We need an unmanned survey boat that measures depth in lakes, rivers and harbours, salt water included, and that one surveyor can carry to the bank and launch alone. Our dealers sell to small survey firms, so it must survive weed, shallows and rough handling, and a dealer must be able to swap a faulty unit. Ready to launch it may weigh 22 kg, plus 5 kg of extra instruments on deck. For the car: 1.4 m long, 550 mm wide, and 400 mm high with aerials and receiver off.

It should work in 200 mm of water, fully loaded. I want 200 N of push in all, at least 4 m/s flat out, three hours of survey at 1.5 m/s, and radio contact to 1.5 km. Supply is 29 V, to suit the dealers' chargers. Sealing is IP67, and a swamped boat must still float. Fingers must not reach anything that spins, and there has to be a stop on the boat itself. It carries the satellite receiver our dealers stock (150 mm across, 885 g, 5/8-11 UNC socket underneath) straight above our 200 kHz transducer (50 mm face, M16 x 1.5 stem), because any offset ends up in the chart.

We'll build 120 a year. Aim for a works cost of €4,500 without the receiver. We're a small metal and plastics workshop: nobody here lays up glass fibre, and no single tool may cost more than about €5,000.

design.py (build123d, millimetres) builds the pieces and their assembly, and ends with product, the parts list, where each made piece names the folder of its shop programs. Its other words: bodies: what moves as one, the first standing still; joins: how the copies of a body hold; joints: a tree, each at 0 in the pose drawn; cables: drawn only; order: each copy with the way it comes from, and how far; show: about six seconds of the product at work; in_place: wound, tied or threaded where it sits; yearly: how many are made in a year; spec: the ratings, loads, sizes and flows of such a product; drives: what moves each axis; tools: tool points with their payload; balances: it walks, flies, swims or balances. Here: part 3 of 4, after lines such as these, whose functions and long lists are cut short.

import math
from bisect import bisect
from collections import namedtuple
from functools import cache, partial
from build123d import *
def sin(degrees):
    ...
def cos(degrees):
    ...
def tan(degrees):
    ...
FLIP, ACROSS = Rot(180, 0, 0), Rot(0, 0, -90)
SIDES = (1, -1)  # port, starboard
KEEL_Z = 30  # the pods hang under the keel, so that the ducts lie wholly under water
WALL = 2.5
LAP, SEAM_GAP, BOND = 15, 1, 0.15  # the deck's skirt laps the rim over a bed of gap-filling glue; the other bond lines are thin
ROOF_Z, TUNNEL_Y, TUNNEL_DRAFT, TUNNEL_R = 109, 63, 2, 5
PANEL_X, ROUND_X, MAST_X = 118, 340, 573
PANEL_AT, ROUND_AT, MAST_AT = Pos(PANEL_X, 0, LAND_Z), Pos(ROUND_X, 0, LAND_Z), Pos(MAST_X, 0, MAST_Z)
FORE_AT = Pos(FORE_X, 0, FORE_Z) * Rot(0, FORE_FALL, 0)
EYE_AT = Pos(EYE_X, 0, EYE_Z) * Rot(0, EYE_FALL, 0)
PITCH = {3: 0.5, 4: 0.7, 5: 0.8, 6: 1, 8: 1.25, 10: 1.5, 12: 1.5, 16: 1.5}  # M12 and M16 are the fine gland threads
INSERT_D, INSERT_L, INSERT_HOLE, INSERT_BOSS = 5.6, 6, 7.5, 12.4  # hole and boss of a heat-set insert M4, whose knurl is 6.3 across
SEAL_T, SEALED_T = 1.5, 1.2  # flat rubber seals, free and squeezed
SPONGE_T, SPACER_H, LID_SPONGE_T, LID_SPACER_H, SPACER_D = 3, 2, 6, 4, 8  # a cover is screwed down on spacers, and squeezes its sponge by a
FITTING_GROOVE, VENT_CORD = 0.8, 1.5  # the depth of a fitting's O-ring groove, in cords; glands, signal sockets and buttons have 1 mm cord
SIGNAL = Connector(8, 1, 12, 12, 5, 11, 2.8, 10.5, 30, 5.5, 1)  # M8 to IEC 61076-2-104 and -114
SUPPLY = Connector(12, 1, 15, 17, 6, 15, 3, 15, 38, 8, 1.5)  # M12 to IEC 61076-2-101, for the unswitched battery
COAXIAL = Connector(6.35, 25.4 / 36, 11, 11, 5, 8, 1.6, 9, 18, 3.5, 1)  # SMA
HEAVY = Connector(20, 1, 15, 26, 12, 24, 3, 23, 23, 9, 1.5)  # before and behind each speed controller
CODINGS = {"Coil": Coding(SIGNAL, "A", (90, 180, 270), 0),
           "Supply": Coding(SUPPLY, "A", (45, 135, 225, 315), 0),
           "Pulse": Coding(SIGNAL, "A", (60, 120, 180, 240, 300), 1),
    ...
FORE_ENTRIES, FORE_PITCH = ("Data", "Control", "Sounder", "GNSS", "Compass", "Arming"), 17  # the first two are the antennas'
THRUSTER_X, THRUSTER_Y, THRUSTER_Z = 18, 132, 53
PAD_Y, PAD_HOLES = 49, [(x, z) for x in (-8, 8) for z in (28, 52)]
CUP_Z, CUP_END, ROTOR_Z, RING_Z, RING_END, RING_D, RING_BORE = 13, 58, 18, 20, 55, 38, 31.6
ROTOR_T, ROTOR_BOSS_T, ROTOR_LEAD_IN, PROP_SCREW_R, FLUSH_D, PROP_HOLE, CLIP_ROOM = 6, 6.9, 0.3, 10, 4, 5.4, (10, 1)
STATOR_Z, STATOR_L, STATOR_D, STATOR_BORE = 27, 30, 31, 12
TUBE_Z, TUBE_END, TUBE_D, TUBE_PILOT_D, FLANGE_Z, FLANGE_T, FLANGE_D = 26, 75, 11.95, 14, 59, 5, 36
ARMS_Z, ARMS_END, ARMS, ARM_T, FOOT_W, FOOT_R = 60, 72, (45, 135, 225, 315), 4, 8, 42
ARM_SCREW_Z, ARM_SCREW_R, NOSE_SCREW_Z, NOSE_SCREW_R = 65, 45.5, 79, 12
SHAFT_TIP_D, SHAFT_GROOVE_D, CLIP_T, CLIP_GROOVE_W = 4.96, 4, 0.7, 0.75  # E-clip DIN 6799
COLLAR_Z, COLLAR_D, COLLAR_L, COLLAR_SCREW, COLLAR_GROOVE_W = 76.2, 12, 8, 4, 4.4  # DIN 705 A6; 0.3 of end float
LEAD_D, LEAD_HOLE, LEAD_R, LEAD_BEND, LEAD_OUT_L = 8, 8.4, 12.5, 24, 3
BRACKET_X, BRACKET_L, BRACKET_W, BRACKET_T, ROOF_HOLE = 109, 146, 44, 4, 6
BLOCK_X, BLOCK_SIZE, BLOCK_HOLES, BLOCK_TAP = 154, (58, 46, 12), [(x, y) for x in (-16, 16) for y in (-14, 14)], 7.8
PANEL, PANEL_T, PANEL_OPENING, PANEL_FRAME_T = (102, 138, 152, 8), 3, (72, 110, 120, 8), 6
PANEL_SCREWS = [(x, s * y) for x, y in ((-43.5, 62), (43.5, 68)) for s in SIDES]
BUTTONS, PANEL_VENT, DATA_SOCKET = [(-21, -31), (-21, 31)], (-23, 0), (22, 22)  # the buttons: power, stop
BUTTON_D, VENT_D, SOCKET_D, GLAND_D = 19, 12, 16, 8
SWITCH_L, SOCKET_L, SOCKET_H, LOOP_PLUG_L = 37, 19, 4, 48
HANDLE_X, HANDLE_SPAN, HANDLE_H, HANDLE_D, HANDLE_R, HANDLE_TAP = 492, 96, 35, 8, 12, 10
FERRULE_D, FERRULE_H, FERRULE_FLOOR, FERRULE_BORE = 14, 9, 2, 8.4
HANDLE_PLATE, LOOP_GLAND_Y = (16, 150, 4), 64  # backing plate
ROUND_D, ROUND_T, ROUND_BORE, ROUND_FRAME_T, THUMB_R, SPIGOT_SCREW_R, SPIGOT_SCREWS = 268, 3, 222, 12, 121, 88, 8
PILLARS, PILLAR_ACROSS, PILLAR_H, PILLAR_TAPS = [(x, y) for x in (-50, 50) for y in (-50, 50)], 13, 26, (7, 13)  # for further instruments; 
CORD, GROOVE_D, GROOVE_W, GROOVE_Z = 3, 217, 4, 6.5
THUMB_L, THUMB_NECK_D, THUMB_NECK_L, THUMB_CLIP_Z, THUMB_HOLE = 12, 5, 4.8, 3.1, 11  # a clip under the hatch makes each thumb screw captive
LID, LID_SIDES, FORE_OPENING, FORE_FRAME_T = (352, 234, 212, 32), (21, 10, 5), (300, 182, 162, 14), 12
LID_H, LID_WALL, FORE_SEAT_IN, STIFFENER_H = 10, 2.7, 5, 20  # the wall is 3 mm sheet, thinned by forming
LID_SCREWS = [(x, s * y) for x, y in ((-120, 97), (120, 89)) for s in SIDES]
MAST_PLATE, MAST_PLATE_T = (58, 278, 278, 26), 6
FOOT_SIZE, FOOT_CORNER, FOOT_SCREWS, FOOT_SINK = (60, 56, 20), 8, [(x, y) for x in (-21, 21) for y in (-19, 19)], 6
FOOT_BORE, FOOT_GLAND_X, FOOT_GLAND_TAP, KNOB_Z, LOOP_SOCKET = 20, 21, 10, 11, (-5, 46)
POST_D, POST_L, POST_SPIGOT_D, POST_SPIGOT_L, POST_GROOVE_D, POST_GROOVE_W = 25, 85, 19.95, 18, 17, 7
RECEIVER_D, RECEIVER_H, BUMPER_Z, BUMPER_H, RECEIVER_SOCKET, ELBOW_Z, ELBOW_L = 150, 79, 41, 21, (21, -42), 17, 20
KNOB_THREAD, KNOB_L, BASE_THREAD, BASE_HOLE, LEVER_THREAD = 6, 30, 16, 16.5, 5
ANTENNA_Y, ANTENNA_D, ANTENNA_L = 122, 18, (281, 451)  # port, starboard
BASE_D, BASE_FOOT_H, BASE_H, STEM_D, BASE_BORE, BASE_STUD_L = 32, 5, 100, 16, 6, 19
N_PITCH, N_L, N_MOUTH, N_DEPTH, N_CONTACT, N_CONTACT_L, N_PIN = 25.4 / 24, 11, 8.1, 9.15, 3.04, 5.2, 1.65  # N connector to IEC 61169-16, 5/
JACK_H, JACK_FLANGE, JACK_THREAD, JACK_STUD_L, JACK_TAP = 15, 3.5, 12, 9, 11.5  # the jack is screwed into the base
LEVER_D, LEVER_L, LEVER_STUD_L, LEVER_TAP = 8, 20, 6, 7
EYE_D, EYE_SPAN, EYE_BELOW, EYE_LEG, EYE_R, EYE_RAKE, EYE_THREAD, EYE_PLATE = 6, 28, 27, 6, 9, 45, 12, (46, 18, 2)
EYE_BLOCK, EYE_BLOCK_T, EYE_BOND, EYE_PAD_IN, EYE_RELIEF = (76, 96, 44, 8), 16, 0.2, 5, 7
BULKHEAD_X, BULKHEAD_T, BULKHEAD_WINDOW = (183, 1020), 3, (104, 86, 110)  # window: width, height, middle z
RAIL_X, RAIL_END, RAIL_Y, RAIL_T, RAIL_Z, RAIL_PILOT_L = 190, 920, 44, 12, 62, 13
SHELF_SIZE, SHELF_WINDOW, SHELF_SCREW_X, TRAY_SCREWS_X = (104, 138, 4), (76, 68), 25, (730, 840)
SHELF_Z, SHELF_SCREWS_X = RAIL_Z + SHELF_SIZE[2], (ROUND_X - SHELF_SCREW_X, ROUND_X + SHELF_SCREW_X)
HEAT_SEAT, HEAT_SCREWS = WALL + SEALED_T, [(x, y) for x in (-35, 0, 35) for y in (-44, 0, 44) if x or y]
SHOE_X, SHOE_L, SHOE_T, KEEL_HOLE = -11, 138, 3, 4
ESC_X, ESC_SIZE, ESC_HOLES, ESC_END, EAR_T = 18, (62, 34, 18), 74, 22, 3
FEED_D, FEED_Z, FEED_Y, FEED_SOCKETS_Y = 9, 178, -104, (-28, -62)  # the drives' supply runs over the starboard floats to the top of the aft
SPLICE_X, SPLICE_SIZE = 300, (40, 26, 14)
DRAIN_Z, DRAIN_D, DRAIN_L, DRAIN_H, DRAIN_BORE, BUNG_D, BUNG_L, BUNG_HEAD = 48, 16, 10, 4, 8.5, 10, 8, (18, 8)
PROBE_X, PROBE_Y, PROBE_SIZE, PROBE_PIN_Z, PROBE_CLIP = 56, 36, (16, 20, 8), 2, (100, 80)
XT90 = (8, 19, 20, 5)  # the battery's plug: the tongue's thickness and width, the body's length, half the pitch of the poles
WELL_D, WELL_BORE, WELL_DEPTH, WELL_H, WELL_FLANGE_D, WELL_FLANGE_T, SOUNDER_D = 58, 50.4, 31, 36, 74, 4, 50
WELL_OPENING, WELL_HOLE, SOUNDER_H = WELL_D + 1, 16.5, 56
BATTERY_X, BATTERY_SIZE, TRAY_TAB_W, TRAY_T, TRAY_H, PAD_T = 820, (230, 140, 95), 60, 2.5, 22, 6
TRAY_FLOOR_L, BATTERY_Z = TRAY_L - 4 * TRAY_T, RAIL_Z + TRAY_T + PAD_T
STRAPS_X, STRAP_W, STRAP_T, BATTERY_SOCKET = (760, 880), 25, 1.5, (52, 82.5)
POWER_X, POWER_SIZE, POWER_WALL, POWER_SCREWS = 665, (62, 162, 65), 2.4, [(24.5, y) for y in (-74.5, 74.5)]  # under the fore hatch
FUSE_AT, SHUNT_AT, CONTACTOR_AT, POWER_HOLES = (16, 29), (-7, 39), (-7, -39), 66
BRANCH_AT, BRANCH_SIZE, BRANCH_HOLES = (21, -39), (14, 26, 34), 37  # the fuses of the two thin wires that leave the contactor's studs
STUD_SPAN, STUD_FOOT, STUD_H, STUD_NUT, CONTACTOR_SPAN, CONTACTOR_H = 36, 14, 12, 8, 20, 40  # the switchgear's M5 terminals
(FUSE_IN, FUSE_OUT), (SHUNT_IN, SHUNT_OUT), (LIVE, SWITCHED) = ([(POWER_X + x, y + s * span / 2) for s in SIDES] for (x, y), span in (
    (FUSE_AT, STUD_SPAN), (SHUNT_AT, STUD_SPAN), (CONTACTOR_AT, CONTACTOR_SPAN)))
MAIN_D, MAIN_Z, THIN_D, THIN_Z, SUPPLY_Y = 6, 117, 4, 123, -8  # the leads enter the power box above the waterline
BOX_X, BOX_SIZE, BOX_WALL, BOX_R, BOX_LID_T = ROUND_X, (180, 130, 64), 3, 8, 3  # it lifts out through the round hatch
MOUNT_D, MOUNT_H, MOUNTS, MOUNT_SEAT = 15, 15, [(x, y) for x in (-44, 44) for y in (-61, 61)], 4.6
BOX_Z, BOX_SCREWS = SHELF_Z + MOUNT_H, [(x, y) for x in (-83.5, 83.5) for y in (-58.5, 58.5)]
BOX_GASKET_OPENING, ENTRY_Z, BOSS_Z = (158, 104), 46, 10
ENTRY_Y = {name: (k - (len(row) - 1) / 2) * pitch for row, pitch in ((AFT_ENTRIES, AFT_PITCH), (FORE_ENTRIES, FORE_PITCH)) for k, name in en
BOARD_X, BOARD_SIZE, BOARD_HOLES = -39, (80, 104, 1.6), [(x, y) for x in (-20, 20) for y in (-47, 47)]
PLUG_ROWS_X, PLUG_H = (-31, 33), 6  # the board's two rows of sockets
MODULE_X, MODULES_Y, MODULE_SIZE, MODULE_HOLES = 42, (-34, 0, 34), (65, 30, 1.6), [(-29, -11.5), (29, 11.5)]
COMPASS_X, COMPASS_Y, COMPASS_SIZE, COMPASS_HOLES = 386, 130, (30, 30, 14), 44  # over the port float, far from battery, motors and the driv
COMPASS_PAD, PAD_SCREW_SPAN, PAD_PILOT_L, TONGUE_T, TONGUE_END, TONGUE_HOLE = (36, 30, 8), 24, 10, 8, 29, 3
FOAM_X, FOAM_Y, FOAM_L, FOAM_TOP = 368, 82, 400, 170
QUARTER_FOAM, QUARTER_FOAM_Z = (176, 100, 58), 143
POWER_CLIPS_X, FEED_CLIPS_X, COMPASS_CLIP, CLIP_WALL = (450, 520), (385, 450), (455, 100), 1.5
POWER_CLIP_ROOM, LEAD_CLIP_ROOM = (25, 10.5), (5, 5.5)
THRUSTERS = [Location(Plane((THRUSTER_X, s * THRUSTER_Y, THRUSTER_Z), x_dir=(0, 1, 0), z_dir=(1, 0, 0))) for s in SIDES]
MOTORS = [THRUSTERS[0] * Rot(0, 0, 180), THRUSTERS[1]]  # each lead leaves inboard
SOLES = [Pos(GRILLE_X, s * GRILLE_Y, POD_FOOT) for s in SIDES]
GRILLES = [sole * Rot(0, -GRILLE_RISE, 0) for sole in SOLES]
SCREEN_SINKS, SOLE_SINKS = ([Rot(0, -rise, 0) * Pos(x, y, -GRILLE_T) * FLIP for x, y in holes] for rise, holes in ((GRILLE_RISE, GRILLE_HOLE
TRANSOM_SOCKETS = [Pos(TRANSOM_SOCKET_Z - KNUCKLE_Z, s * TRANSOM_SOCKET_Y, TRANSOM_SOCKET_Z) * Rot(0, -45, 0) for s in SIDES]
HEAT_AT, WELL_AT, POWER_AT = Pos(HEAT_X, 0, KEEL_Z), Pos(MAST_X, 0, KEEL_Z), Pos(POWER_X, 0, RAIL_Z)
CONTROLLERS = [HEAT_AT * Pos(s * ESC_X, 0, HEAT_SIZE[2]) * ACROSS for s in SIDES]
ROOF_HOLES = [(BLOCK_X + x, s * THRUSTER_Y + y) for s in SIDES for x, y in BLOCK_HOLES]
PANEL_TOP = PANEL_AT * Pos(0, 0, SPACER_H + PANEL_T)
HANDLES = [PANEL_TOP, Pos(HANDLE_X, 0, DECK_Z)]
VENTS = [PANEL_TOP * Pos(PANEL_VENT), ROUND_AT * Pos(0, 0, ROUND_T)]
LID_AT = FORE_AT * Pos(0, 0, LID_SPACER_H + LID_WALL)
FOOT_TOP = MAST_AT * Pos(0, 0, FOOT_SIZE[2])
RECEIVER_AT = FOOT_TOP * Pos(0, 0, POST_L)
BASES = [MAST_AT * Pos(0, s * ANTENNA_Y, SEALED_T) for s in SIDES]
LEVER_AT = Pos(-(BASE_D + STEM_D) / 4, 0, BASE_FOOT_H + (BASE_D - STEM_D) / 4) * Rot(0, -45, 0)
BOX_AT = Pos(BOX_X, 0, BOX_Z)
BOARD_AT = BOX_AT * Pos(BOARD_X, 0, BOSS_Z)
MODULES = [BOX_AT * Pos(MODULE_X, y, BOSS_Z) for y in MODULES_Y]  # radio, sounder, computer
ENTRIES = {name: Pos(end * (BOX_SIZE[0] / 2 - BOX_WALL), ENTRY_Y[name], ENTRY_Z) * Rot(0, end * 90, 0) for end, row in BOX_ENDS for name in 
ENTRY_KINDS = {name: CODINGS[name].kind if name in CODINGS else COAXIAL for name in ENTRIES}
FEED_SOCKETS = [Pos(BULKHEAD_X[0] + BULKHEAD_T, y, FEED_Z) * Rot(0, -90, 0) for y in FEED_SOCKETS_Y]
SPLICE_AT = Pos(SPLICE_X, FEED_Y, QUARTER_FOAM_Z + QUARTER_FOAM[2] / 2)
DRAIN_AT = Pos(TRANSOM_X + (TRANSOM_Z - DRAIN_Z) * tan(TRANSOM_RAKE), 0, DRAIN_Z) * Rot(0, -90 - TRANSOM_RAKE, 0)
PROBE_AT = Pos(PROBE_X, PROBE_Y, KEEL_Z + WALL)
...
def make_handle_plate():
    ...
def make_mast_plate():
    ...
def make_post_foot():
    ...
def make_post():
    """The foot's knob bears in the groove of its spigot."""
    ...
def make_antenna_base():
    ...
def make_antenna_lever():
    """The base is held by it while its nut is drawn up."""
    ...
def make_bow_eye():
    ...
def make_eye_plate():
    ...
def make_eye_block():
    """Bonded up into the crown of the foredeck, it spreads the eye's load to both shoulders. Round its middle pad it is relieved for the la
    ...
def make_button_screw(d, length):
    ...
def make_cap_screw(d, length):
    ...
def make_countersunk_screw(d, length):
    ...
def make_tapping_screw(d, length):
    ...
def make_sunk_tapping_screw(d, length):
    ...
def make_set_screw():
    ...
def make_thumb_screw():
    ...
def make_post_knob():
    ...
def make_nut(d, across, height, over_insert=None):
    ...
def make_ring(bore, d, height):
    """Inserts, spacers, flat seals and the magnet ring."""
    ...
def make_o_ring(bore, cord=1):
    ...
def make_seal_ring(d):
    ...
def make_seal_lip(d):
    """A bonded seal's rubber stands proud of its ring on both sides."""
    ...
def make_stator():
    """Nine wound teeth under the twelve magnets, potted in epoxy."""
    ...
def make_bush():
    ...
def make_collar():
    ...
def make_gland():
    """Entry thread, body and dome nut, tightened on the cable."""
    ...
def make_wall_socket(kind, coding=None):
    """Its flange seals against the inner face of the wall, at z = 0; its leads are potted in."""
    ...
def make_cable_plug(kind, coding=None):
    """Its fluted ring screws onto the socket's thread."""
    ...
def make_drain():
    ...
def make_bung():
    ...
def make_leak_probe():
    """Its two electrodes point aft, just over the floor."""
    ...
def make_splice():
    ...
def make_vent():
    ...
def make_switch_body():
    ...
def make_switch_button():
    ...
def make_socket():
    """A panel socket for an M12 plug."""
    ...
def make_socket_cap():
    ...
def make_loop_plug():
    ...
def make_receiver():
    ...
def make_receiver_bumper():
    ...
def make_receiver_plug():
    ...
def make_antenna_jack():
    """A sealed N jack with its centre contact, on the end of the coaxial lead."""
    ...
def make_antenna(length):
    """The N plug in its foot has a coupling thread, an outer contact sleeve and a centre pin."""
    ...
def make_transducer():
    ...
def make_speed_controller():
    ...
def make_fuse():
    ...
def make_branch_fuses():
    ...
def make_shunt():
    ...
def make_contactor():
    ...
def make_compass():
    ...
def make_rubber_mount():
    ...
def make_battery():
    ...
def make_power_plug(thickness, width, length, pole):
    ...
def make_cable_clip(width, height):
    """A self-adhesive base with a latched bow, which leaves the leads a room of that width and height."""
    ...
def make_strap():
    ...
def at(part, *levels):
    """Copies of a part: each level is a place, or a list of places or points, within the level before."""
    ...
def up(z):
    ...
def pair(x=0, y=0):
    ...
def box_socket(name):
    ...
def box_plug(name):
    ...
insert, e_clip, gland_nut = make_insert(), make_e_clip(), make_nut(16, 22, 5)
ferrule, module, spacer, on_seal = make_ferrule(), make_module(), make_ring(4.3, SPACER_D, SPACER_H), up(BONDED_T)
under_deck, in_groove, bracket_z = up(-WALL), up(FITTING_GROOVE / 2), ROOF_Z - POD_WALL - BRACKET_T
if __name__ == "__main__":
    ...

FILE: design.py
    under_handles = [HANDLES[0] * up(-PANEL_T), HANDLES[1] * up(-WALL - BOND - HANDLE_PLATE[2])]
    spigot_screws = list(PolarLocations(SPIGOT_SCREW_R, SPIGOT_SCREWS, 180 / SPIGOT_SCREWS))
    deck_glands = [HANDLES[1] * Pos(0, LOOP_GLAND_Y), FOOT_TOP * Pos(FOOT_GLAND_X, 0)]
    buttons = [PANEL_TOP * Pos(spot) for spot in BUTTONS]
    sockets = [PANEL_TOP * Pos(DATA_SOCKET), MAST_AT * Pos(LOOP_SOCKET)]
    signal, supply, coaxial = ([BOX_AT * ENTRIES[name] for name, its in ENTRY_KINDS.items() if its is kind] for kind in (SIGNAL, SUPPLY, COAXIAL))
    power_clips = [*(Pos(x, -FOAM_Y, THIN_Z) * Rot(-90, 0, 0) for x in POWER_CLIPS_X), *(Pos(x, FEED_Y, FOAM_TOP) for x in FEED_CLIPS_X)]
    on_bosses, switchgear = POWER_AT * up(BOSS_Z), at(Location(), [FUSE_AT, SHUNT_AT, CONTACTOR_AT], pair(y=POWER_HOLES / 2))
    sealed_screws = [*at(Location(), PANEL_TOP, PANEL_SCREWS), *at(Location(), LID_AT, LID_SCREWS), *at(Location(), VENTS[1], spigot_screws),
                     *at(FLIP, under_handles, pair(y=HANDLE_SPAN / 2)), *at(FLIP, ROUND_AT, PILLARS)]
    assembly = Compound(children=[
        make_hull(),  # Hull-1
        make_deck(),  # Deck-1
        make_port_pod(),  # Port pod-1
        make_starboard_pod(),  # Starboard pod-1
        Location(Plane.YZ.offset(BULKHEAD_X[0])) * make_aft_bulkhead(),  # Aft bulkhead-1
        Location(Plane.YZ.offset(BULKHEAD_X[1])) * make_fore_bulkhead(),  # Fore bulkhead-1
        *at(make_floor_rail(), pair(y=RAIL_Y), Rot(90, 0, 0), up(-RAIL_T / 2)),  # Floor rail
        *at(make_side_float(), (FOAM_X + FOAM_L / 2, 0), [Rot(0, 0, 0), Rot(0, 0, 180)]),  # Side float
        *at(make_quarter_float(), (BULKHEAD_X[0] + BULKHEAD_T + QUARTER_FOAM[0] / 2, 0, QUARTER_FOAM_Z), pair(y=FOAM_Y + QUARTER_FOAM[1] / 2)),  # Quarter float
        Pos(BULKHEAD_X[1] + BULKHEAD_T, 0) * Rot(90, 0, 0) * make_bow_float(),  # Bow float-1
        HEAT_AT * make_heat_plate(),  # Heat plate-1
        HEAT_AT * up(WALL) * make_heat_gasket(),  # Heat gasket-1
        HEAT_AT * FLIP * make_keel_shoe(),  # Keel shoe-1
        *at(make_countersunk_screw(3, 12), HEAT_AT, up(-SHOE_T), HEAT_SCREWS, FLIP),  # Shoe screw
        *at(make_backing_block(), (BLOCK_X, 0, ROOF_Z + WALL), pair(y=THRUSTER_Y), FLIP),  # Backing block
        WELL_AT * make_transducer_well(),  # Transducer well-1
        WELL_AT * make_transducer(),  # Transducer-1
        WELL_AT * up(WELL_DEPTH) * make_ring(16.2, 30, -SEAL_T),  # Transducer seal-1
        WELL_AT * up(WELL_H) * gland_nut,  # Transducer nut-1
        DRAIN_AT * make_drain(),  # Drain-1
        DRAIN_AT * up(FITTING_GROOVE * VENT_CORD / 2) * make_o_ring(DRAIN_D, VENT_CORD),  # Drain O-ring-1
        DRAIN_AT * up(-WALL) * FLIP * gland_nut,  # Drain nut-1
        DRAIN_AT * up(DRAIN_H) * make_bung(),  # Bung-1
        DRAIN_AT * up(DRAIN_H + FITTING_GROOVE * VENT_CORD / 2) * make_o_ring(BUNG_D, VENT_CORD),  # Bung O-ring-1

        PROBE_AT * make_leak_probe(),  # Leak probe-1

        *at(make_duct(), THRUSTERS),  # Duct
        *at(make_tail_cone(), THRUSTERS),  # Tail cone
        *at(make_stator_base(), MOTORS),  # Stator base
        *at(make_bearing_tube(), MOTORS),  # Bearing tube
        *at(make_nose_cone(), MOTORS),  # Nose cone
        *at(make_stator(), MOTORS, up(STATOR_Z)),  # Stator
        *at(make_bush(), MOTORS, [up(TUBE_Z) * FLIP, up(TUBE_END)]),  # Bush
        *at(make_ring(RING_BORE, RING_D, RING_END - RING_Z), THRUSTERS, up(RING_Z)),  # Magnet rotor
        *at(make_rotor_hub(), THRUSTERS),  # Rotor hub
        *at(make_shaft(), THRUSTERS),  # Shaft
        *at(e_clip, THRUSTERS, up(ROTOR_Z - CLIP_T)),  # Shaft clip
        *at(make_collar(), THRUSTERS, up(COLLAR_Z)),  # Collar
        *at(make_set_screw(), THRUSTERS, (0, SHAFT_GROOVE_D / 2 + COLLAR_SCREW, COLLAR_Z + COLLAR_L / 2), Rot(-90, 0, 0)),  # Collar screw
        THRUSTERS[0] * make_port_propeller(),  # Port propeller-1
        THRUSTERS[1] * make_starboard_propeller(),  # Starboard propeller-1
        *at(make_button_screw(3, 10), THRUSTERS, up(CUP_Z), pair(x=PROP_SCREW_R), FLIP),  # Propeller screw
        *at(make_cap_screw(3, 20), THRUSTERS, up(NOSE_SCREW_Z), pair(y=NOSE_SCREW_R)),  # Nose screw
        *at(make_tapping_screw(2.9, 9.5), THRUSTERS, [Rot(0, 0, a) for a in ARMS], (ARM_SCREW_R, 0, ARM_SCREW_Z), Rot(0, 90, 0)),  # Arm screw
        *at(insert, THRUSTERS, [(x, PAD_Y, z) for x, z in PAD_HOLES], Rot(-90, 0, 0)),  # Duct insert
        *at(make_countersunk_screw(4, 10), THRUSTERS, [(x, PAD_Y + BRACKET_T, z) for x, z in PAD_HOLES], Rot(-90, 0, 0)),  # Pad screw
        *at(make_thruster_bracket(), up(bracket_z), pair(y=THRUSTER_Y)),  # Thruster bracket
        *at(make_button_screw(5, 16), up(bracket_z), ROOF_HOLES, FLIP),  # Bracket screw
        *at(make_weed_grille(), SOLES),  # Weed grille
        *at(make_sunk_tapping_screw(2.9, 13), SOLES, SCREEN_SINKS),  # Grille screw
        *at(make_sunk_tapping_screw(2.9, 13), SOLES, SOLE_SINKS),  # Sole screw

        *at(make_speed_controller(), CONTROLLERS),  # Speed controller
        *at(make_cap_screw(3, 8), CONTROLLERS, up(EAR_T), pair(x=ESC_HOLES / 2)),  # Controller screw
        *at(make_wall_socket(HEAVY), FEED_SOCKETS),  # Controller socket
        *at(make_o_ring(HEAVY.d, HEAVY.cord), FEED_SOCKETS, FLIP, up(FITTING_GROOVE * HEAVY.cord / 2)),  # Controller O-ring
        *at(make_nut(HEAVY.d, HEAVY.nut, HEAVY.nut_h), FEED_SOCKETS, up(BULKHEAD_T)),  # Controller nut
        *at(make_cable_plug(HEAVY), FEED_SOCKETS, up(HEAVY.length - HEAVY.grip)),  # Controller plug
        SPLICE_AT * make_splice(),  # Splice-1
        POWER_AT * make_power_box(),  # Power box-1
        *at(insert, on_bosses, switchgear),  # Switchgear insert
        on_bosses * Pos(FUSE_AT) * ACROSS * make_fuse(),  # Fuse-1
        on_bosses * Pos(SHUNT_AT) * ACROSS * make_shunt(),  # Shunt-1
        on_bosses * Pos(CONTACTOR_AT) * ACROSS * make_contactor(),  # Contactor-1
        *at(make_button_screw(4, 8), on_bosses, up(EAR_T), switchgear),  # Switchgear screw
        on_bosses * Pos(BRANCH_AT) * make_branch_fuses(),  # Branch fuses-1
        *at(make_tapping_screw(2.9, 9.5), on_bosses, (*BRANCH_AT, EAR_T), pair(y=BRANCH_HOLES / 2)),  # Branch screw
        *at(insert, POWER_AT, up(POWER_SIZE[2]), POWER_SCREWS),  # Power insert
        POWER_AT * up(POWER_SIZE[2]) * make_power_lid(),  # Power lid-1
        *at(make_button_screw(4, 8), POWER_AT, up(POWER_SIZE[2] + BOX_LID_T), POWER_SCREWS),  # Power screw
        Pos(BATTERY_X, 0, RAIL_Z) * make_battery_tray(),  # Battery tray-1
        *at(make_tapping_screw(4.2, 13), [(x, 0, RAIL_Z + TRAY_T) for x in TRAY_SCREWS_X], pair(y=RAIL_Y)),  # Tray screw
        *at(make_battery_pad(), (BATTERY_X, 0, RAIL_Z + TRAY_T), pair(y=RAIL_Y)),  # Battery pad
        Pos(BATTERY_X, 0, BATTERY_Z) * make_battery(),  # Battery-1
        BATTERY_PLUG_AT * make_power_plug(*XT90),  # Battery plug-1
        *at(make_strap(), [(x, 0, RAIL_Z) for x in STRAPS_X]),  # Strap
        *at(make_cable_clip(*POWER_CLIP_ROOM), power_clips),  # Power clip
        *at(make_cable_clip(*LEAD_CLIP_ROOM), LEAD_CLIPS),  # Lead clip
        Pos(COMPASS_X, FOAM_Y, FOAM_TOP) * Rot(90, 0, 0) * make_compass_pad(),  # Compass pad-1
        COMPASS_AT * up(-TONGUE_T) * make_compass_tongue(),  # Compass tongue-1
        *at(make_tapping_screw(2.9, 16), COMPASS_AT, TONGUE_SCREWS),  # Tongue screw
        COMPASS_AT * make_compass(),  # Compass-1
        *at(make_tapping_screw(2.9, 9.5), COMPASS_AT, up(EAR_T), pair(y=COMPASS_HOLES / 2)),  # Compass screw

        Pos(BOX_X, 0, RAIL_Z) * make_shelf(),  # Shelf-1
        *at(make_tapping_screw(4.2, 13), [(x, 0, SHELF_Z) for x in SHELF_SCREWS_X], pair(y=RAIL_Y)),  # Shelf screw
        *at(make_rubber_mount(), (BOX_X, 0, SHELF_Z), MOUNTS),  # Rubber mount
        *at(make_nut(4, 7, 3.2, 5), (BOX_X, 0, RAIL_Z), MOUNTS, FLIP),  # Mount nut
        BOX_AT * make_control_box(),  # Control box-1
        *at(make_button_screw(4, 8), BOX_AT, up(MOUNT_SEAT), MOUNTS),  # Mount screw
        BOARD_AT * make_control_board(),  # Control board-1
        *at(make_tapping_screw(2.9, 9.5), BOARD_AT, up(BOARD_SIZE[2]), BOARD_HOLES),  # Board screw
        MODULES[0] * module,  # Radio module-1
        MODULES[1] * module,  # Sounder module-1
        MODULES[2] * module,  # Computer module-1
        *at(make_tapping_screw(2.2, 6.5), MODULES, up(MODULE_SIZE[2]), MODULE_HOLES),  # Module screw
        box_socket("Coil"),  # Coil socket-1
        box_plug("Coil"),  # Coil plug-1
        box_socket("Supply"),  # Supply socket-1
        box_plug("Supply"),  # Supply plug-1
        box_socket("Pulse"),  # Pulse socket-1
        box_plug("Pulse"),  # Pulse plug-1
        box_socket("Panel"),  # Panel socket-1
        box_plug("Panel"),  # Panel plug-1
        box_socket("Ethernet"),  # Ethernet socket-1
        box_plug("Ethernet"),  # Ethernet plug-1
        box_socket("Sounder"),  # Sounder socket-1
        box_plug("Sounder"),  # Sounder plug-1
        box_socket("GNSS"),  # GNSS socket-1
        box_plug("GNSS"),  # GNSS plug-1
        box_socket("Compass"),  # Compass socket-1
        box_plug("Compass"),  # Compass plug-1
        box_socket("Arming"),  # Arming socket-1
        box_plug("Arming"),  # Arming plug-1
        *at(make_o_ring(SIGNAL.d), signal, FLIP, in_groove),  # Box O-ring
        *at(make_nut(SIGNAL.d, SIGNAL.nut, SIGNAL.nut_h), signal, up(BOX_WALL)),  # Box nut
        *at(make_o_ring(SUPPLY.d, SUPPLY.cord), supply, FLIP, up(FITTING_GROOVE * SUPPLY.cord / 2)),  # Supply O-ring
        *at(make_nut(SUPPLY.d, SUPPLY.nut, SUPPLY.nut_h), supply, up(BOX_WALL)),  # Supply nut
        *at(make_wall_socket(COAXIAL), coaxial),  # Coaxial socket
        *at(make_o_ring(int(COAXIAL.d)), coaxial, FLIP, in_groove),  # Coaxial O-ring
        *at(make_nut(COAXIAL.d, COAXIAL.nut, COAXIAL.nut_h), coaxial, up(BOX_WALL)),  # Coaxial nut
        *at(make_cable_plug(COAXIAL), coaxial, up(COAXIAL.length - COAXIAL.grip)),  # Coaxial plug
        *at(insert, BOX_AT, up(BOX_SIZE[2]), BOX_SCREWS),  # Box insert
        BOX_AT * up(BOX_SIZE[2]) * make_box_gasket(),  # Box gasket-1
        *at(spacer, BOX_AT, up(BOX_SIZE[2]), BOX_SCREWS),  # Box spacer
        BOX_AT * up(BOX_SIZE[2] + SPACER_H) * make_box_lid(),  # Box lid-1
        *at(make_button_screw(4, 10), BOX_AT, up(BOX_SIZE[2] + SPACER_H + BOX_LID_T), BOX_SCREWS),  # Box screw

        PANEL_AT * up(-WALL - PANEL_FRAME_T) * make_panel_frame(),  # Panel frame-1
        PANEL_AT * make_panel_gasket(),  # Panel gasket-1
        *at(spacer, PANEL_AT, PANEL_SCREWS),  # Panel spacer
        PANEL_AT * up(SPACER_H) * make_stern_panel(),  # Stern panel-1
        *at(make_seal_ring(4), sealed_screws),  # Seal ring
        *at(make_seal_lip(4), sealed_screws),  # Seal lip
        *at(make_button_screw(4, 16), PANEL_TOP, PANEL_SCREWS, on_seal),  # Panel screw
        *at(make_switch_body(), buttons),  # Switch body
        *at(make_o_ring(BUTTON_D), buttons, in_groove),  # Switch O-ring
        *at(make_switch_button(), buttons),  # Switch button
        *at(make_nut(BUTTON_D, 22, 3), buttons, up(-PANEL_T), FLIP),  # Switch nut
        *at(make_socket(), sockets),  # Socket
        *at(make_o_ring(SOCKET_D), sockets, in_groove),  # Socket O-ring
        sockets[0] * up(-PANEL_T) * FLIP * gland_nut,  # Socket nut-1
        sockets[0] * up(SOCKET_H) * make_socket_cap(),  # Socket cap-1
        sockets[1] * up(SOCKET_H) * make_loop_plug(),  # Loop plug-1
        *at(make_vent(), VENTS),  # Vent
        *at(make_o_ring(VENT_D, VENT_CORD), VENTS, up(FITTING_GROOVE * VENT_CORD / 2)),  # Vent O-ring
        *at(make_nut(VENT_D, 17, 5), VENTS, up(-PANEL_T), FLIP),  # Vent nut
        *at(make_handle(), HANDLES, up(FERRULE_FLOOR)),  # Handle
        *at(ferrule, HANDLES[0], pair(y=HANDLE_SPAN / 2)),  # Black ferrule
        *at(ferrule, HANDLES[1], pair(y=HANDLE_SPAN / 2)),  # Bright ferrule
        under_handles[1] * make_handle_plate(),  # Handle plate-1
        *at(make_button_screw(4, 12), under_handles[0], pair(y=HANDLE_SPAN / 2), FLIP, on_seal),  # Stern handle screw
        *at(make_button_screw(4, 16), under_handles[1], pair(y=HANDLE_SPAN / 2), FLIP, on_seal),  # Deck handle screw
        *at(make_gland(), deck_glands),  # Deck gland
        *at(make_o_ring(GLAND_D), deck_glands, in_groove),  # Deck O-ring
        *at(make_wall_socket(HEAVY), TRANSOM_SOCKETS, under_deck),  # Transom socket
        *at(make_o_ring(HEAVY.d, HEAVY.cord), TRANSOM_SOCKETS, under_deck, FLIP, up(FITTING_GROOVE * HEAVY.cord / 2)),  # Transom O-ring
        *at(make_nut(HEAVY.d, HEAVY.nut, HEAVY.nut_h), TRANSOM_SOCKETS),  # Transom nut
        *at(make_cable_plug(HEAVY), TRANSOM_SOCKETS, under_deck, up(HEAVY.length - HEAVY.grip)),  # Thruster plug

        ROUND_AT * under_deck * make_round_frame(),  # Round frame-1
        *at(insert, ROUND_AT, under_deck, pair(x=THUMB_R)),  # Round insert
        ROUND_AT * make_round_hatch(),  # Round hatch-1
        ROUND_AT * FLIP * make_hatch_spigot(),  # Hatch spigot-1
        ROUND_AT * up(-GROOVE_Z) * make_o_ring(GROOVE_D, CORD),  # O-ring-1
        *at(make_button_screw(4, 12), VENTS[1], spigot_screws, on_seal),  # Spigot screw
        *at(make_instrument_pillar(), VENTS[1], PILLARS),  # Instrument pillar
        *at(make_button_screw(4, 10), ROUND_AT, PILLARS, FLIP, on_seal),  # Pillar screw
        *at(make_button_screw(5, 12), VENTS[1], PILLARS, up(PILLAR_H)),  # Instrument screw
        *at(make_thumb_screw(), VENTS[1], pair(x=THUMB_R)),  # Thumb screw
        *at(e_clip, VENTS[1], pair(x=THUMB_R), up(-THUMB_CLIP_Z - CLIP_T), ACROSS),  # Thumb clip
        FORE_AT * up(-WALL - FORE_FRAME_T) * make_fore_frame(),  # Fore frame-1
        *at(insert, FORE_AT, under_deck, LID_SCREWS),  # Fore insert
        FORE_AT * make_fore_gasket(),  # Fore gasket-1
        *at(make_ring(4, SPACER_D, LID_SPACER_H), FORE_AT, LID_SCREWS),  # Hatch spacer
        LID_AT * make_fore_hatch(),  # Fore hatch-1
        LID_AT * up(-LID_WALL) * make_hatch_stiffener(),  # Hatch stiffener-1
        *at(make_button_screw(4, 16), LID_AT, LID_SCREWS, on_seal),  # Hatch screw

        MAST_AT * up(-WALL - MAST_PLATE_T) * make_mast_plate(),  # Mast plate-1
        MAST_AT * make_post_foot(),  # Post foot-1
        *at(make_seal_ring(5), FOOT_TOP, up(-FOOT_SINK), FOOT_SCREWS),  # Foot seal ring
        *at(make_seal_lip(5), FOOT_TOP, up(-FOOT_SINK), FOOT_SCREWS),  # Foot seal lip
        *at(make_cap_screw(5, 25), FOOT_TOP, up(-FOOT_SINK), FOOT_SCREWS, on_seal),  # Foot screw
        MAST_AT * Pos(0, -POST_GROOVE_D / 2 - KNOB_L, KNOB_Z) * Rot(90, 0, 0) * make_post_knob(),  # Post knob-1
        FOOT_TOP * make_post(),  # Post-1
        RECEIVER_AT * make_receiver(),  # Receiver-1
        RECEIVER_AT * make_receiver_bumper(),  # Receiver bumper-1
        RECEIVER_AT * Pos(RECEIVER_SOCKET) * make_receiver_plug(),  # Receiver plug-1
        *at(make_ring(16.2, 30, -SEAL_T), BASES, up(SEAL_T - SEALED_T)),  # Antenna seal
        *at(make_antenna_base(), BASES),  # Antenna base
        *at(make_nut(BASE_THREAD, 24, 8), MAST_AT, up(-WALL - MAST_PLATE_T), pair(y=ANTENNA_Y), FLIP),  # Antenna nut
        *at(make_antenna_lever(), BASES, LEVER_AT),  # Antenna lever
        *at(make_antenna_jack(), BASES, up(BASE_H)),  # Antenna jack
        *at(make_o_ring(JACK_THREAD, VENT_CORD), BASES, up(BASE_H + FITTING_GROOVE * VENT_CORD / 2)),  # Jack O-ring
        BASES[0] * up(BASE_H + JACK_H - N_L) * make_antenna(ANTENNA_L[0]),  # Control antenna-1
        BASES[1] * up(BASE_H + JACK_H - N_L) * make_antenna(ANTENNA_L[1]),  # Data antenna-1
        EYE_AT * make_bow_eye(),  # Bow eye-1
        EYE_AT * make_eye_block(),  # Eye block-1
        *at(make_eye_plate(), EYE_AT, [up(0), up(-EYE_BLOCK_T - EYE_PLATE[2])]),  # Eye plate
        *at(make_nut(EYE_D, 10, 5.2, 7), EYE_AT, up(-EYE_BLOCK_T - EYE_PLATE[2]), pair(x=EYE_SPAN / 2), FLIP),  # Eye nut
    ])


# ---------------------------------------------------------------- product

ORANGE, BLACK, WHITE = "#f5781a plastic", "black plastic", "white plastic"
ALLOY, HARD_ALLOY, SHEET_ALLOY, STAINLESS, EPDM = "aluminium 6061-T6", "aluminium 7075-T6", "aluminium 5052-H32", "stainless steel 316", "rubber EPDM"
BRIGHT, DARK, BLACKED = "stainless steel", "#5d5f6c anodised aluminium", "#1c1c1e anodised aluminium"
ABOVE, BELOW, AHEAD, ASTERN, PORT, STARBOARD = (0, 0, 1), (0, 0, -1), (1, 0, 0), (-1, 0, 0), (0, 1, 0), (0, -1, 0)


def thread(male, d, z0, z1, pitch=None, place=Location()):
    return {"male": male, "d": d, "pitch": pitch or PITCH[d], "from": (place * up(z0)).position, "to": (place * up(z1)).position}


def made(material, finish, *names, **more):
    return {name: {"folder": name.lower().replace(" ", "_"), "material": material, "finish": finish, **more} for name in names}


def standard(size, *names, finish=BRIGHT):
    return {name: {"bought": size, "finish": finish} for name in names}


def unit(name, material, finish, grams, *threads, **more):
    return {"bought": name, "material": material, "finish": finish, "grams": grams, "threads": list(threads), **more}


def copies(name, count, batch=0):
    """The names of count copies; batch 1 is the next lot of as many."""
    return [f"{name}-{batch * count + k + 1}" for k in range(count)]


def put(names, way, travel=40):
    return {"put": [names] if isinstance(names, str) else names, "from": way, "travel": travel}


def through_hatch(names, *moves):
    """Moves from the parts' place to one under a hatch, from where they lift straight out."""
    return {"put": [names] if isinstance(names, str) else names, "path": [*moves, (0, 0, 110)]}


def seals(name, count, batch, way, travel=40):
    """Bonded seals go on one by one, each ring with its lip."""
    return [put(list(parts), way, travel) for parts in zip(copies(f"{name} ring", count, batch), copies(f"{name} lip", count, batch))]


def group(name, first, *steps):
    return {"group": name, "steps": [{"put": [first]}, *steps]}


def normal(place, sign=1):
    return Plane(place).z_dir * sign


def rotor(n, hand):
    return [*(f"{name}-{n}" for name in ("Shaft", "Shaft clip", "Rotor hub", "Magnet rotor", "Collar", "Collar screw")),
            f"{hand} propeller-1", *copies("Propeller screw", 2, n - 1)]


def thruster_steps(n, hand):
    arms = [normal(THRUSTERS[0] * Rot(0, 0, angle) * Rot(0, 90, 0)) for angle in ARMS]
    return [
        group(f"{hand} rotor", f"Rotor hub-{n}", put(f"Shaft-{n}", AHEAD), put(f"Shaft clip-{n}", STARBOARD), put(f"Magnet rotor-{n}", AHEAD, 80),
              put(f"{hand} propeller-1", ASTERN, 60), put(copies("Propeller screw", 2, n - 1), ASTERN)),
        group(f"{hand} duct", f"Duct-{n}", put(copies("Duct insert", 4, n - 1), ABOVE), put(f"Tail cone-{n}", ASTERN)),
        group(f"{hand} thruster", f"Bearing tube-{n}", put(f"Bush-{2 * n - 1}", ASTERN), put(f"Bush-{2 * n}", AHEAD), put(f"Stator-{n}", ASTERN),
              put(f"Stator base-{n}", AHEAD), put(f"@{hand} rotor", ASTERN, 80), put(f"Collar-{n}", AHEAD), put(f"Collar screw-{n}", ABOVE),
              put(f"Nose cone-{n}", AHEAD), put(copies("Nose screw", 2, n - 1), AHEAD, 60), put(f"@{hand} duct", ASTERN, 90),
              *(put(screw, way) for screw, way in zip(copies("Arm screw", 4, n - 1), arms)),
              put(f"Thruster bracket-{n}", ABOVE), put(copies("Pad screw", 4, n - 1), ABOVE)),
        put(f"@{hand} thruster", BELOW, 130), put(copies("Bracket screw", 4, n - 1), BELOW, 130),
        put(f"Weed grille-{n}", BELOW, 100), put(copies("Grille screw", 4, n - 1), normal(GRILLES[0], -1), 100), put(copies("Sole screw", 2, n - 1), BELOW)]


def controller_steps(n, side):
    """A speed controller goes in by the stern opening, with the thruster's socket on one of its leads."""
    inward, to_opening = normal(TRANSOM_SOCKETS[0], -40), (60, -side * 40, 0)
    return [put(f"Speed controller-{n}", ABOVE, 200), put(copies("Controller screw", 2, n - 1), ABOVE, 200),
            through_hatch(f"Transom O-ring-{n}", inward, to_opening), through_hatch(f"Transom socket-{n}", inward, to_opening),
            put(f"Transom nut-{n}", normal(TRANSOM_SOCKETS[0])), through_hatch(f"Controller plug-{n}", (-12, 0, 0), (-40, 30, 0))]


def entry_parts(row, part):
    """The sockets, plugs, O-rings or nuts in one end of the control box. Connectors of one size share their O-rings and nuts."""
    def copy(name):
        if name in CODINGS and part in ("socket", "plug"):
            return f"{name} {part}-1"
        size = {SIGNAL: "Box", SUPPLY: "Supply", COAXIAL: "Coaxial"}[ENTRY_KINDS[name]]
        alike = [other for other, kind in ENTRY_KINDS.items() if kind is ENTRY_KINDS[name]]
        return f"{size} {part}-{alike.index(name) + 1}"

    return [copy(name) for name in row]


def lead(d, colour, *corners):
    """A cable along straight runs, with bends of three diameters' radius at its corners."""
    points = [Vector(corner) for corner in corners]
    ways = [(b - a).normalized() for a, b in zip(points, points[1:])]
    through = [(points[0], ways[0])]
    for corner, before, after in zip(points[1:], ways, ways[1:]):
        half = before.get_angle(after) / 2
        start, end = corner - before * (3 * d * tan(half)), corner + after * (3 * d * tan(half))
        if (start - through[-1][0]).length > 1:
            through.append((start, before))
        if half > 25:
            through.append((corner + (after - before).normalized() * (3 * d * (1 / cos(half) - 1)), (before + after).normalized()))
        through.append((end, after))
    through.append((points[-1], ways[-1]))
    return {"d": d, "finish": f"{colour} rubber", "through": [["boat", point, way] for point, way in through]}


# The harness's levels and stations
RUN_Z, PLUG_Z = BOX_Z + ENTRY_Z, BOX_Z + BOSS_Z + BOARD_SIZE[2] + PLUG_H
SENSE_Z, NUT_Z, STUD_TOP, BRANCH_TOP, COIL_Z = (RAIL_Z + BOSS_Z + z for z in (STUD_FOOT - 5, STUD_FOOT + 5, STUD_FOOT + STUD_H, BRANCH_SIZE[2], CONTACTOR_H))
PHASE_Z, LINK_Z, COIL_LEAD_Z, BUTTON_Z, DATA_Z, UNDER_DECK_Z = 90, 114, 128, 142, 150, 187
AFT_ROW, FORE_ROW = (BOX_X + BOARD_X + x for x in PLUG_ROWS_X)
MODULE_IN, MODULE_OUT = BOX_X + MODULE_X - 20, BOX_X + MODULE_X + 20
BOX_AFT, BOX_FORE = (BOX_X + s * (BOX_SIZE[0] / 2 + 48) for s in (-1, 1))
POWER_AFT, WINDOW_X = POWER_X - POWER_SIZE[0] / 2 - 22, BULKHEAD_X[0] - 12
POWER_Y, PAIR_PITCH = -76, MAIN_D + 0.5
LOOP_OUT, LOOP_Z, LOOP_SWAY = 85, 160, (-24, -38)  # the thrusters' leads hang in loops behind the transom
ARMING_LOOP = [(0, 0, 30), (6, -1, 56), (20, -4, 76), (39, -8, 87), (60, -12, 87)]  # from its gland


def socket_back(place, kind):
    return (place * up(-kind.back)).position


def plug_tail(place, kind):
    return (place * up(kind.length - kind.grip + kind.plug_l)).position


def from_box(name, to=None):
    """A lead's start: from its plug on the control box, straight out to its first bend."""
    tail = plug_tail(BOX_AT * ENTRIES[name], ENTRY_KINDS[name])
    return tail, (to or (BOX_AFT if tail.X < BOX_X else BOX_FORE), tail.Y, RUN_Z)


def through_clip(place):
    """A lead's straight run through a small clip."""
    return [(place * Pos(x, 0, CLIP_WALL + LEAD_CLIP_ROOM[1] / 2)).position for x in (30, -30)]


def box_leads():
    """Inside the control box: from the sockets' backs to their plugs on board and modules, and from the board to the modules."""
    backs, computer = {name: socket_back(BOX_AT * ENTRIES[name], kind) for name, kind in ENTRY_KINDS.items()}, MODULES[2].position
    ethernet, rows = backs.pop("Ethernet"), [AFT_ROW] * 4 + [MODULE_OUT] * 3 + [FORE_ROW] * 3
    return [
        *(lead(3, "grey", back, (x, back.Y, RUN_Z), (x, back.Y, PLUG_Z)) for back, x in zip(backs.values(), rows)),
        lead(3, "blue", ethernet, (AFT_ROW, ethernet.Y, RUN_Z), (AFT_ROW + 25, computer.Y, RUN_Z), (computer.X, computer.Y, RUN_Z), (computer.X, computer.Y, PLUG_Z)),
        *(lead(4, "grey", (FORE_ROW, y, PLUG_Z), (FORE_ROW, y, LINK_Z), (MODULE_IN, to, LINK_Z), (MODULE_IN, to, PLUG_Z))
          for y, to in zip(map(ENTRY_Y.get, FORE_ENTRIES), MODULES_Y))]

def thruster_leads(side, controller, socket, sway):
    """From the speed controller to the socket on the transom, and from the plug there to the stator."""
    wall, start = socket * up(-WALL), (controller * Pos(-ESC_END, 0, ESC_SIZE[2])).position
    inner, outer = ((socket * up(z)).position for z in (-45, LOOP_OUT))
    y, turn = THRUSTER_Y - LEAD_R, THRUSTER_X + ARMS_END + LEAD_BEND
    beside = side * (y - 2 * LEAD_BEND)
    return [lead(LEAD_D, "black", start, (start.X, start.Y, PHASE_Z), inner, socket_back(wall, HEAVY)),
            lead(LEAD_D, "black", plug_tail(wall, HEAVY), outer, (outer.X, outer.Y + sway, LOOP_Z), (-2, beside, THRUSTER_Z), (turn, beside, THRUSTER_Z),
                 (turn, side * y, THRUSTER_Z), (THRUSTER_X + STATOR_Z + STATOR_L + LEAD_OUT_L, side * y, THRUSTER_Z))]


def power_leads():
    """Plus and minus run side by side and level with the compass, where their field cancels or stands upright."""
    (x, _, z), nut = BATTERY_PLUG_AT.position, STUD_NUT / 2

    def to_splice(level, inboard):
        y, run = SWITCHED[1] + inboard, FEED_Y - PAIR_PITCH / 2 + inboard
        return ((MAST_X, y, level), (MAST_X - 40 - inboard / 2, y, FEED_Z), (FEED_CLIPS_X[1] + 30 - inboard / 2, run, FEED_Z),
                (SPLICE_X + SPLICE_SIZE[0] / 2, run, FEED_Z))

    return [
        *(lead(MAIN_D, colour, (x, stud[1], z), (POWER_AFT, stud[1], z), (POWER_AFT, stud[1], MAIN_Z), (*stud, MAIN_Z), (*stud, STUD_TOP))
          for colour, stud in (("red", FUSE_IN), ("black", SHUNT_IN))),  # from the battery
        lead(MAIN_D, "red", (*FUSE_OUT, STUD_TOP), (*FUSE_OUT, MAIN_Z), (LIVE[0] + nut * sin(30), LIVE[1] + nut * cos(30), MAIN_Z)),  # fuse to contactor
        lead(MAIN_D, "red", (SWITCHED[0] - nut, SWITCHED[1], MAIN_Z), *to_splice(MAIN_Z, 0)),
        lead(MAIN_D, "black", (*SHUNT_OUT, STUD_TOP), (*SHUNT_OUT, MAIN_Z), (POWER_AFT, SHUNT_OUT[1], MAIN_Z), (POWER_AFT, SWITCHED[1] + PAIR_PITCH, MAIN_Z),
             *to_splice(MAIN_Z, PAIR_PITCH))]


def feed_leads(side, controller, socket):
    """From the splice to a socket on the bulkhead, and from the plug there, with the pulses, to the speed controller."""
    back, end = socket_back(socket, HEAVY), (controller * Pos(ESC_END, 0, ESC_SIZE[2])).position
    out, bend = Vector(SPLICE_X - SPLICE_SIZE[0] / 2, FEED_Y + side * (FEED_D + 1) / 2, FEED_Z), Vector(2 * FEED_D, 0, 0)
    return [lead(FEED_D, "black", out, out - bend, back + bend, back),
            lead(FEED_D, "black", plug_tail(socket, HEAVY), (end.X - 10, back.Y, FEED_Z), (end.X, end.Y, PHASE_Z), end)]


def switchgear_leads():
    """A four-core and a three-core lead from the control box, and their cores in the power box."""
    fork, drop, fuses, nut = POWER_X - POWER_SIZE[0] / 2, LIVE[0] - 16.5, POWER_X + BRANCH_AT[0] - 4, STUD_NUT / 2
    (x, y), coil_y, supply = SHUNT_OUT, CONTACTOR_AT[1], [(fork, SUPPLY_Y, THIN_Z), (drop, SUPPLY_Y, THIN_Z)]
    return [
        lead(THIN_D, "grey", *from_box("Supply", BOX_AFT - 8), (BOX_AFT - 8, POWER_Y, THIN_Z), (POWER_AFT - 35, POWER_Y, THIN_Z), (POWER_AFT, SUPPLY_Y, THIN_Z), supply[0]),
        lead(2, "red", *supply, (fuses - 10, coil_y + 3, THIN_Z), (fuses, coil_y + 3, THIN_Z), (fuses, coil_y + 3, BRANCH_TOP)),  # the board's plus
        lead(2, "black", *supply, (x, y - 17, THIN_Z), (x, y - 17, NUT_Z), (x, y - nut, NUT_Z)),  # the board's minus
        *(lead(2, "white", *supply, (drop, SUPPLY_Y, z), (drop, block, z), (x - 9, block, z)) for block, z in ((y, SENSE_Z), (SHUNT_IN[1], SENSE_Z - 3))),  # Kelvin pair
        lead(THIN_D, "yellow", *from_box("Coil"), (BOX_AFT, POWER_Y, COIL_LEAD_Z), (POWER_AFT - 20, POWER_Y, COIL_LEAD_Z), (POWER_AFT, coil_y, THIN_Z),
             (fork, coil_y, THIN_Z)),
        *(lead(2, "yellow", (fork, coil_y, THIN_Z), (drop + 2, coil_y + 3 * s, THIN_Z), (drop + 2, coil_y + 3 * s, COIL_Z)) for s in SIDES),  # the contactor's coil
        lead(2, "orange", (fork, coil_y, THIN_Z), (fuses, coil_y - 3, THIN_Z), (fuses, coil_y - 3, BRANCH_TOP)),  # precharge
        *(lead(3, "red", (stud_x + nut, stud_y, MAIN_Z), (fuses, stud_y, MAIN_Z), (fuses, stud_y, BRANCH_TOP)) for stud_x, stud_y in (LIVE, SWITCHED))]  # studs to fuses


def aft_leads():
    data, fork = (PANEL_TOP * Pos(*DATA_SOCKET, -SOCKET_L)).position, Vector(PANEL_X + 32, 0, BUTTON_Z)
    tags = [(PANEL_TOP * Pos(*spot, -SWITCH_L)).position for spot in BUTTONS]
    tail, branch = from_box("Pulse", BOX_AFT + 6)
    inputs = [socket_back(socket, HEAVY) - (0, 0, FEED_D) for socket in FEED_SOCKETS]
    probe, clip = (PROBE_AT * up(PROBE_SIZE[2])).position, through_clip(LEAD_CLIPS[1])
    return [
        lead(4, "white", tail, branch),  # three pairs of cores
        *(lead(3, "white", branch, (BOX_AFT - 8, tail.Y, RUN_Z), end + (14, 0, 0), end) for end in inputs),  # pulses
        lead(3, "white", branch, (WINDOW_X, tail.Y, RUN_Z), (WINDOW_X, clip[0].Y, clip[0].Z), clip[1], probe + (0, 0, 15), probe),  # leak probe
        lead(4, "yellow", *from_box("Panel", BOX_AFT - 4), (WINDOW_X, 0, BUTTON_Z), fork),  # to the buttons, a pair of cores each
        *(lead(2, "yellow", fork, fork - (10, 0, 0), (tag.X, tag.Y, BUTTON_Z), tag) for tag in tags),
        lead(4, "blue", *from_box("Ethernet"), (WINDOW_X - 12, data.Y, DATA_Z), (data.X, data.Y, DATA_Z), data)]


def fore_leads():
    gland_x, plug = MAST_X + FOOT_GLAND_X, (RECEIVER_AT * Pos(RECEIVER_SOCKET) * Pos(0, ELBOW_L, -ELBOW_Z)).position
    socket, gland = (MAST_AT * Pos(LOOP_SOCKET)).position, (HANDLES[1] * Pos(0, LOOP_GLAND_Y)).position
    compass = (COMPASS_AT * Pos(COMPASS_SIZE[0] / 2, 0, COMPASS_SIZE[2] / 2)).position
    return [
        *(lead(3, "brown", *from_box(name), (BOX_FORE + 14, ENTRY_Y[name], UNDER_DECK_Z), (MAST_X, s * ANTENNA_Y, UNDER_DECK_Z),
               (MAST_X, s * ANTENNA_Y, BASES[0].position.Z + BASE_H - JACK_STUD_L)) for name, s in zip(("Control", "Data"), SIDES)),  # coaxial leads
        lead(4, "black", *from_box("Sounder"), (MAST_X, 0, RUN_Z), (MAST_X, 0, KEEL_Z + SOUNDER_H)),  # transducer
        lead(4, "black", *from_box("GNSS"), (gland_x, 0, BUTTON_Z), (gland_x, 0, plug.Z), plug),  # receiver
        lead(4, "grey", *from_box("Compass", BOX_FORE + 4), *through_clip(LEAD_CLIPS[0]), compass + (14, 0, 0), compass),  # compass
        lead(3, "yellow", *from_box("Arming"), (socket.X, socket.Y - 2, BUTTON_Z), socket + (0, -2, -SOCKET_L)),  # to the arming loop's socket
        lead(4, "black", socket + (0, 2, -SOCKET_L), (socket.X, socket.Y + 2, DATA_Z), (gland.X, gland.Y, DATA_Z), *(gland + step for step in ARMING_LOOP),
             socket + (0, 0, LOOP_PLUG_L + 14), socket + (0, 0, LOOP_PLUG_L + SOCKET_H))]  # arming loop


def connector(kind, socket, plug, name, material, finish, grams):
    """Socket and plug of a wall connector, and the grams of each."""
    return {socket: unit(f"rear-mount panel socket with leads, {name}", material, finish, grams[0], thread(True, kind.d, 0, kind.length, kind.pitch)),
            plug: unit(f"screw-locking cable plug, {name}", material, finish, grams[1], thread(False, kind.d, 0, kind.grip, kind.pitch))}


def coded_connector(name, coding):
    kind, pins = coding.kind, len(coding.angles) + coding.middle
    rating, grams = ("60 V, 4 A", (16, 18)) if kind is SUPPLY else ("60 V, 3 A" if pins <= 4 else "30 V, 1.5 A", (6, 7))
    return connector(kind, f"{name} socket", f"{name} plug", f"M{kind.d} x 1, {coding.letter}-coded, {pins} pins, {rating}, IP67", "brass and PA6", "nickel", grams)


def panel_nut(kind, size, material, finish, grams):
    return unit(f"panel nut {size}", material, finish, grams, thread(False, kind.d, 0, kind.nut_h, kind.pitch))


MOTOR = "frameless brushless outrunner motor 3130, flooded, 200 KV, 12 magnets, potted stator, 29 V 900 W"
SWITCH = "panel push button 19 mm, latching, flush, 5 A"
RECEIVER = "GNSS RTK survey receiver, 12 V 3 W, IP67, 5/8-11 socket"
M4_SEAL, M5_SEAL = "bonded seal M4, 4.5 x 7 x 1, stainless and nitrile", "bonded seal M5, 5.7 x 9 x 1, stainless and nitrile"
INSERT = unit("knurled heat-set insert M4 x 6 for a 5.6 hole, brass", "brass", "brass", 0.7, thread(False, 4, 0, -INSERT_L))
LOCKNUT = unit("locknut M16 x 1.5, nylon", "PA6", BLACK, 1.3, thread(False, 16, 0, 5))

product = {
    "name": "Unmanned hydrographic survey boat",
    "yearly": 120,
    "pieces": {
        **made("ASA", ORANGE, "Hull", "Deck", "Port pod", "Starboard pod"),
        **made("ASA", WHITE, "Fore hatch"),
        **made("ASA", BLACK, "Duct", "Stator base", "Nose cone", "Tail cone"),
        **made("ASA", "light grey plastic", "Control box", "Power box", "Eye block"),
        **made("ABS", "light grey plastic", "Aft bulkhead", "Fore bulkhead", "Floor rail", "Transducer well", "Round frame", "Fore frame",
               "Hatch stiffener", "Compass pad", "Compass tongue", "Power lid"),
        **made("ABS", BLACK, "Hatch spigot"),
        **made("foam", "white foam", "Side float", "Quarter float", "Bow float"),  # rigid closed-cell foam, 9.5 litres, which with the sealed bow and control box floats the swamped boat
        **made("foam", "black foam", "Fore gasket", "Panel gasket", "Box gasket"),  # soft closed-cell EPDM sponge
        **made(EPDM, "black rubber", "Battery pad", "Heat gasket"),
        **made(SHEET_ALLOY, DARK, "Round hatch", "Stern panel"),
        **made(SHEET_ALLOY, "aluminium", "Shelf", "Battery tray", "Box lid", "Keel shoe", "Weed grille"),
        **made(ALLOY, "aluminium", "Panel frame", "Handle plate", "Mast plate", "Backing block", "Heat plate", "Post", "Bearing tube"),
        **made(ALLOY, BLACKED, "Post foot", "Thruster bracket", "Port propeller", "Starboard propeller", "Instrument pillar"),
        **made(ALLOY, BLACKED, "Black ferrule", folder="ferrule"),
        **made(ALLOY, "aluminium", "Bright ferrule", folder="ferrule"),
        **made(HARD_ALLOY, BLACKED, "Antenna lever", threads=[thread(True, LEVER_THREAD, 0, -LEVER_STUD_L)]),
        **made("brass C360", "nickel", "Antenna base", threads=[thread(True, BASE_THREAD, 0, -BASE_STUD_L), thread(False, LEVER_THREAD, 0, -LEVER_TAP, place=LEVER_AT),
                                                              thread(False, JACK_THREAD, BASE_H, BASE_H - JACK_TAP)]),
        **made(STAINLESS, BRIGHT, "Rotor hub", "Shaft", "Handle", "Bow eye", "Eye plate"),
        **made("FR4", "green plastic", "Control board"),

        **standard("ISO7380 M3x10", "Propeller screw"),
        **standard("ISO7380 M4x8", "Switchgear screw", "Power screw", "Mount screw"),
        **standard("ISO7380 M4x10", "Box screw", "Pillar screw"),
        **standard("ISO7380 M4x12", "Spigot screw", finish="blackened stainless steel"),
        **standard("ISO7380 M4x12", "Stern handle screw"),
        **standard("ISO7380 M4x16", "Deck handle screw", "Panel screw", "Hatch screw"),
        **standard("ISO7380 M5x12", "Instrument screw"),
        **standard("ISO7380 M5x16", "Bracket screw"),
        **standard("ISO4762 M3x8", "Controller screw"),
        **standard("ISO4762 M3x20", "Nose screw"),
        **standard("ISO4762 M5x25", "Foot screw"),
        **standard("ISO10642 M3x12", "Shoe screw"),
        **standard("ISO10642 M4x10", "Pad screw"),
        **standard("ISO4026 M4x4", "Collar screw"),
        **standard("DIN6799 4", "Shaft clip", "Thumb clip"),
        **standard("TAPPING 2.2x6.5", "Module screw"),
        **standard("TAPPING 2.9x9.5", "Arm screw", "Branch screw", "Board screw", "Compass screw"),
        **standard("TAPPING 2.9x16", "Tongue screw"),
        **standard("TAPPING 4.2x13", "Shelf screw", "Tray screw"),
        **standard("ISO10511 M4", "Mount nut"),
        **standard("ISO7040 M6", "Eye nut"),
        **standard("ISO4035 M16x1.5", "Antenna nut"),
        **standard("ORING 217x3", "O-ring", finish="black rubber"),
        **standard("ORING 20x1.5", "Transom O-ring", "Controller O-ring", finish="black rubber"),
        **standard("ORING 19x1", "Switch O-ring", finish="black rubber"),
        **standard("ORING 16x1.5", "Drain O-ring", finish="black rubber"),
        **standard("ORING 16x1", "Socket O-ring", finish="black rubber"),
        **standard("ORING 12x1.5", "Vent O-ring", "Jack O-ring", "Supply O-ring", finish="black rubber"),
        **standard("ORING 10x1.5", "Bung O-ring", finish="black rubber"),
        **standard("ORING 8x1", "Box O-ring", "Deck O-ring", finish="black rubber"),
        **standard("ORING 6x1", "Coaxial O-ring", finish="black rubber"),

        "Stator": unit(MOTOR, "steel and copper", "copper", 125),
        "Magnet rotor": unit(MOTOR, "steel", "nickel", 90),
        "Bush": unit("flanged PEEK bush for running under water, 6 x 8 x 6, flange 12", "filled PEEK", "dark grey plastic", 0.28),
        "Collar": unit("shaft collar DIN 705 A6, stainless", STAINLESS, BRIGHT, 5, thread(False, COLLAR_SCREW, 2.2, 6, place=up(COLLAR_L / 2) * Rot(-90, 0, 0))),
        "Speed controller": unit("sensorless brushless speed controller, reversing, potted with its leads, 20 to 36 V, 60 A, 40 mA at most when idle", "aluminium", BLACKED, 75),
        "Battery": unit("lithium-ion battery pack 8S6P 21700, 29 V 30 Ah, sealed case with protection board and thermistor", "ABS", "blue plastic", 4300),
        "Battery plug": unit("anti-spark plug XT90-S, 90 A", "PA6", "yellow plastic", 15),
        "Splice": unit("gel-filled crimped branch splice, two poles, 10 to 2 x 4 mm2, 80 A, IP68", "PA6", BLACK, 25),
        "Leak probe": unit("water leak probe, potted, two stainless electrodes, self-adhesive", "ABS", BLACK, 4),
        "Drain": unit("transom drain socket M16 x 1.5, tapped M10", "PA6-GF30", BLACK, 3, thread(True, DRAIN_D, 0, -DRAIN_L),
                      thread(False, BUNG_D, DRAIN_H, DRAIN_H - BUNG_L - 2 * PITCH[BUNG_D])),
        "Bung": unit("fluted drain bung M10 with O-ring groove", "PA6-GF30", BLACK, 3, thread(True, BUNG_D, 0, -BUNG_L)),
        **dict.fromkeys(("Grille screw", "Sole screw"), unit("countersunk tapping screw ISO 7050 2.9 x 13, cross recess", STAINLESS, BRIGHT, 0.6, thread(True, 2.9, -1.3, -13, -1.1))),
        "Strap": unit("hook-and-loop cinch strap 25 x 600", "webbing", "black fabric", 16, flexible=True),
        "Fuse": unit("bolt-down fuse 80 A 58 V in its holder", "PA6", "red plastic", 45),
        "Branch fuses": unit("two-way fuse holder with mini blade fuses 2 A 58 V", "PA6", BLACK, 20),
        "Shunt": unit("four-terminal current shunt 100 A 50 mV on an insulating base", "brass", "brass", 75),
        "Contactor": unit("sealed DC contactor 100 A, coil 12 V 3 W", "PA6", BLACK, 170),
        "Compass": unit("compass and nine-axis attitude sensor, potted, 5 V 0.2 W", "ABS", BLACK, 25),
        "Radio module": unit("radio modem module, 2.4 GHz control and UHF data, 5 V 3 W", "FR4", "nickel", 25),
        "Sounder module": unit("echo sounder module 200 kHz, RS232, 12 V 2 W", "FR4", "nickel", 25),
        "Computer module": unit("quad-core Linux computer module with Ethernet, 5 V 3 W", "FR4", "nickel", 20),
        "Transducer": unit("echo sounder transducer 200 kHz, 50 mm face, M16 x 1.5 stem", "urethane", BLACK, 250, thread(True, 16, WELL_DEPTH, WELL_H + 10)),
        **dict.fromkeys(("Transducer seal", "Antenna seal"), unit("flat sealing washer 16 x 30 x 1.5, EPDM", EPDM, "black rubber", 1)),
        "Seal ring": unit(M4_SEAL, STAINLESS, BRIGHT, 0.12),
        "Seal lip": unit(M4_SEAL, "rubber NBR", "black rubber", 0.01),
        "Foot seal ring": unit(M5_SEAL, STAINLESS, BRIGHT, 0.22),
        "Foot seal lip": unit(M5_SEAL, "rubber NBR", "black rubber", 0.015),
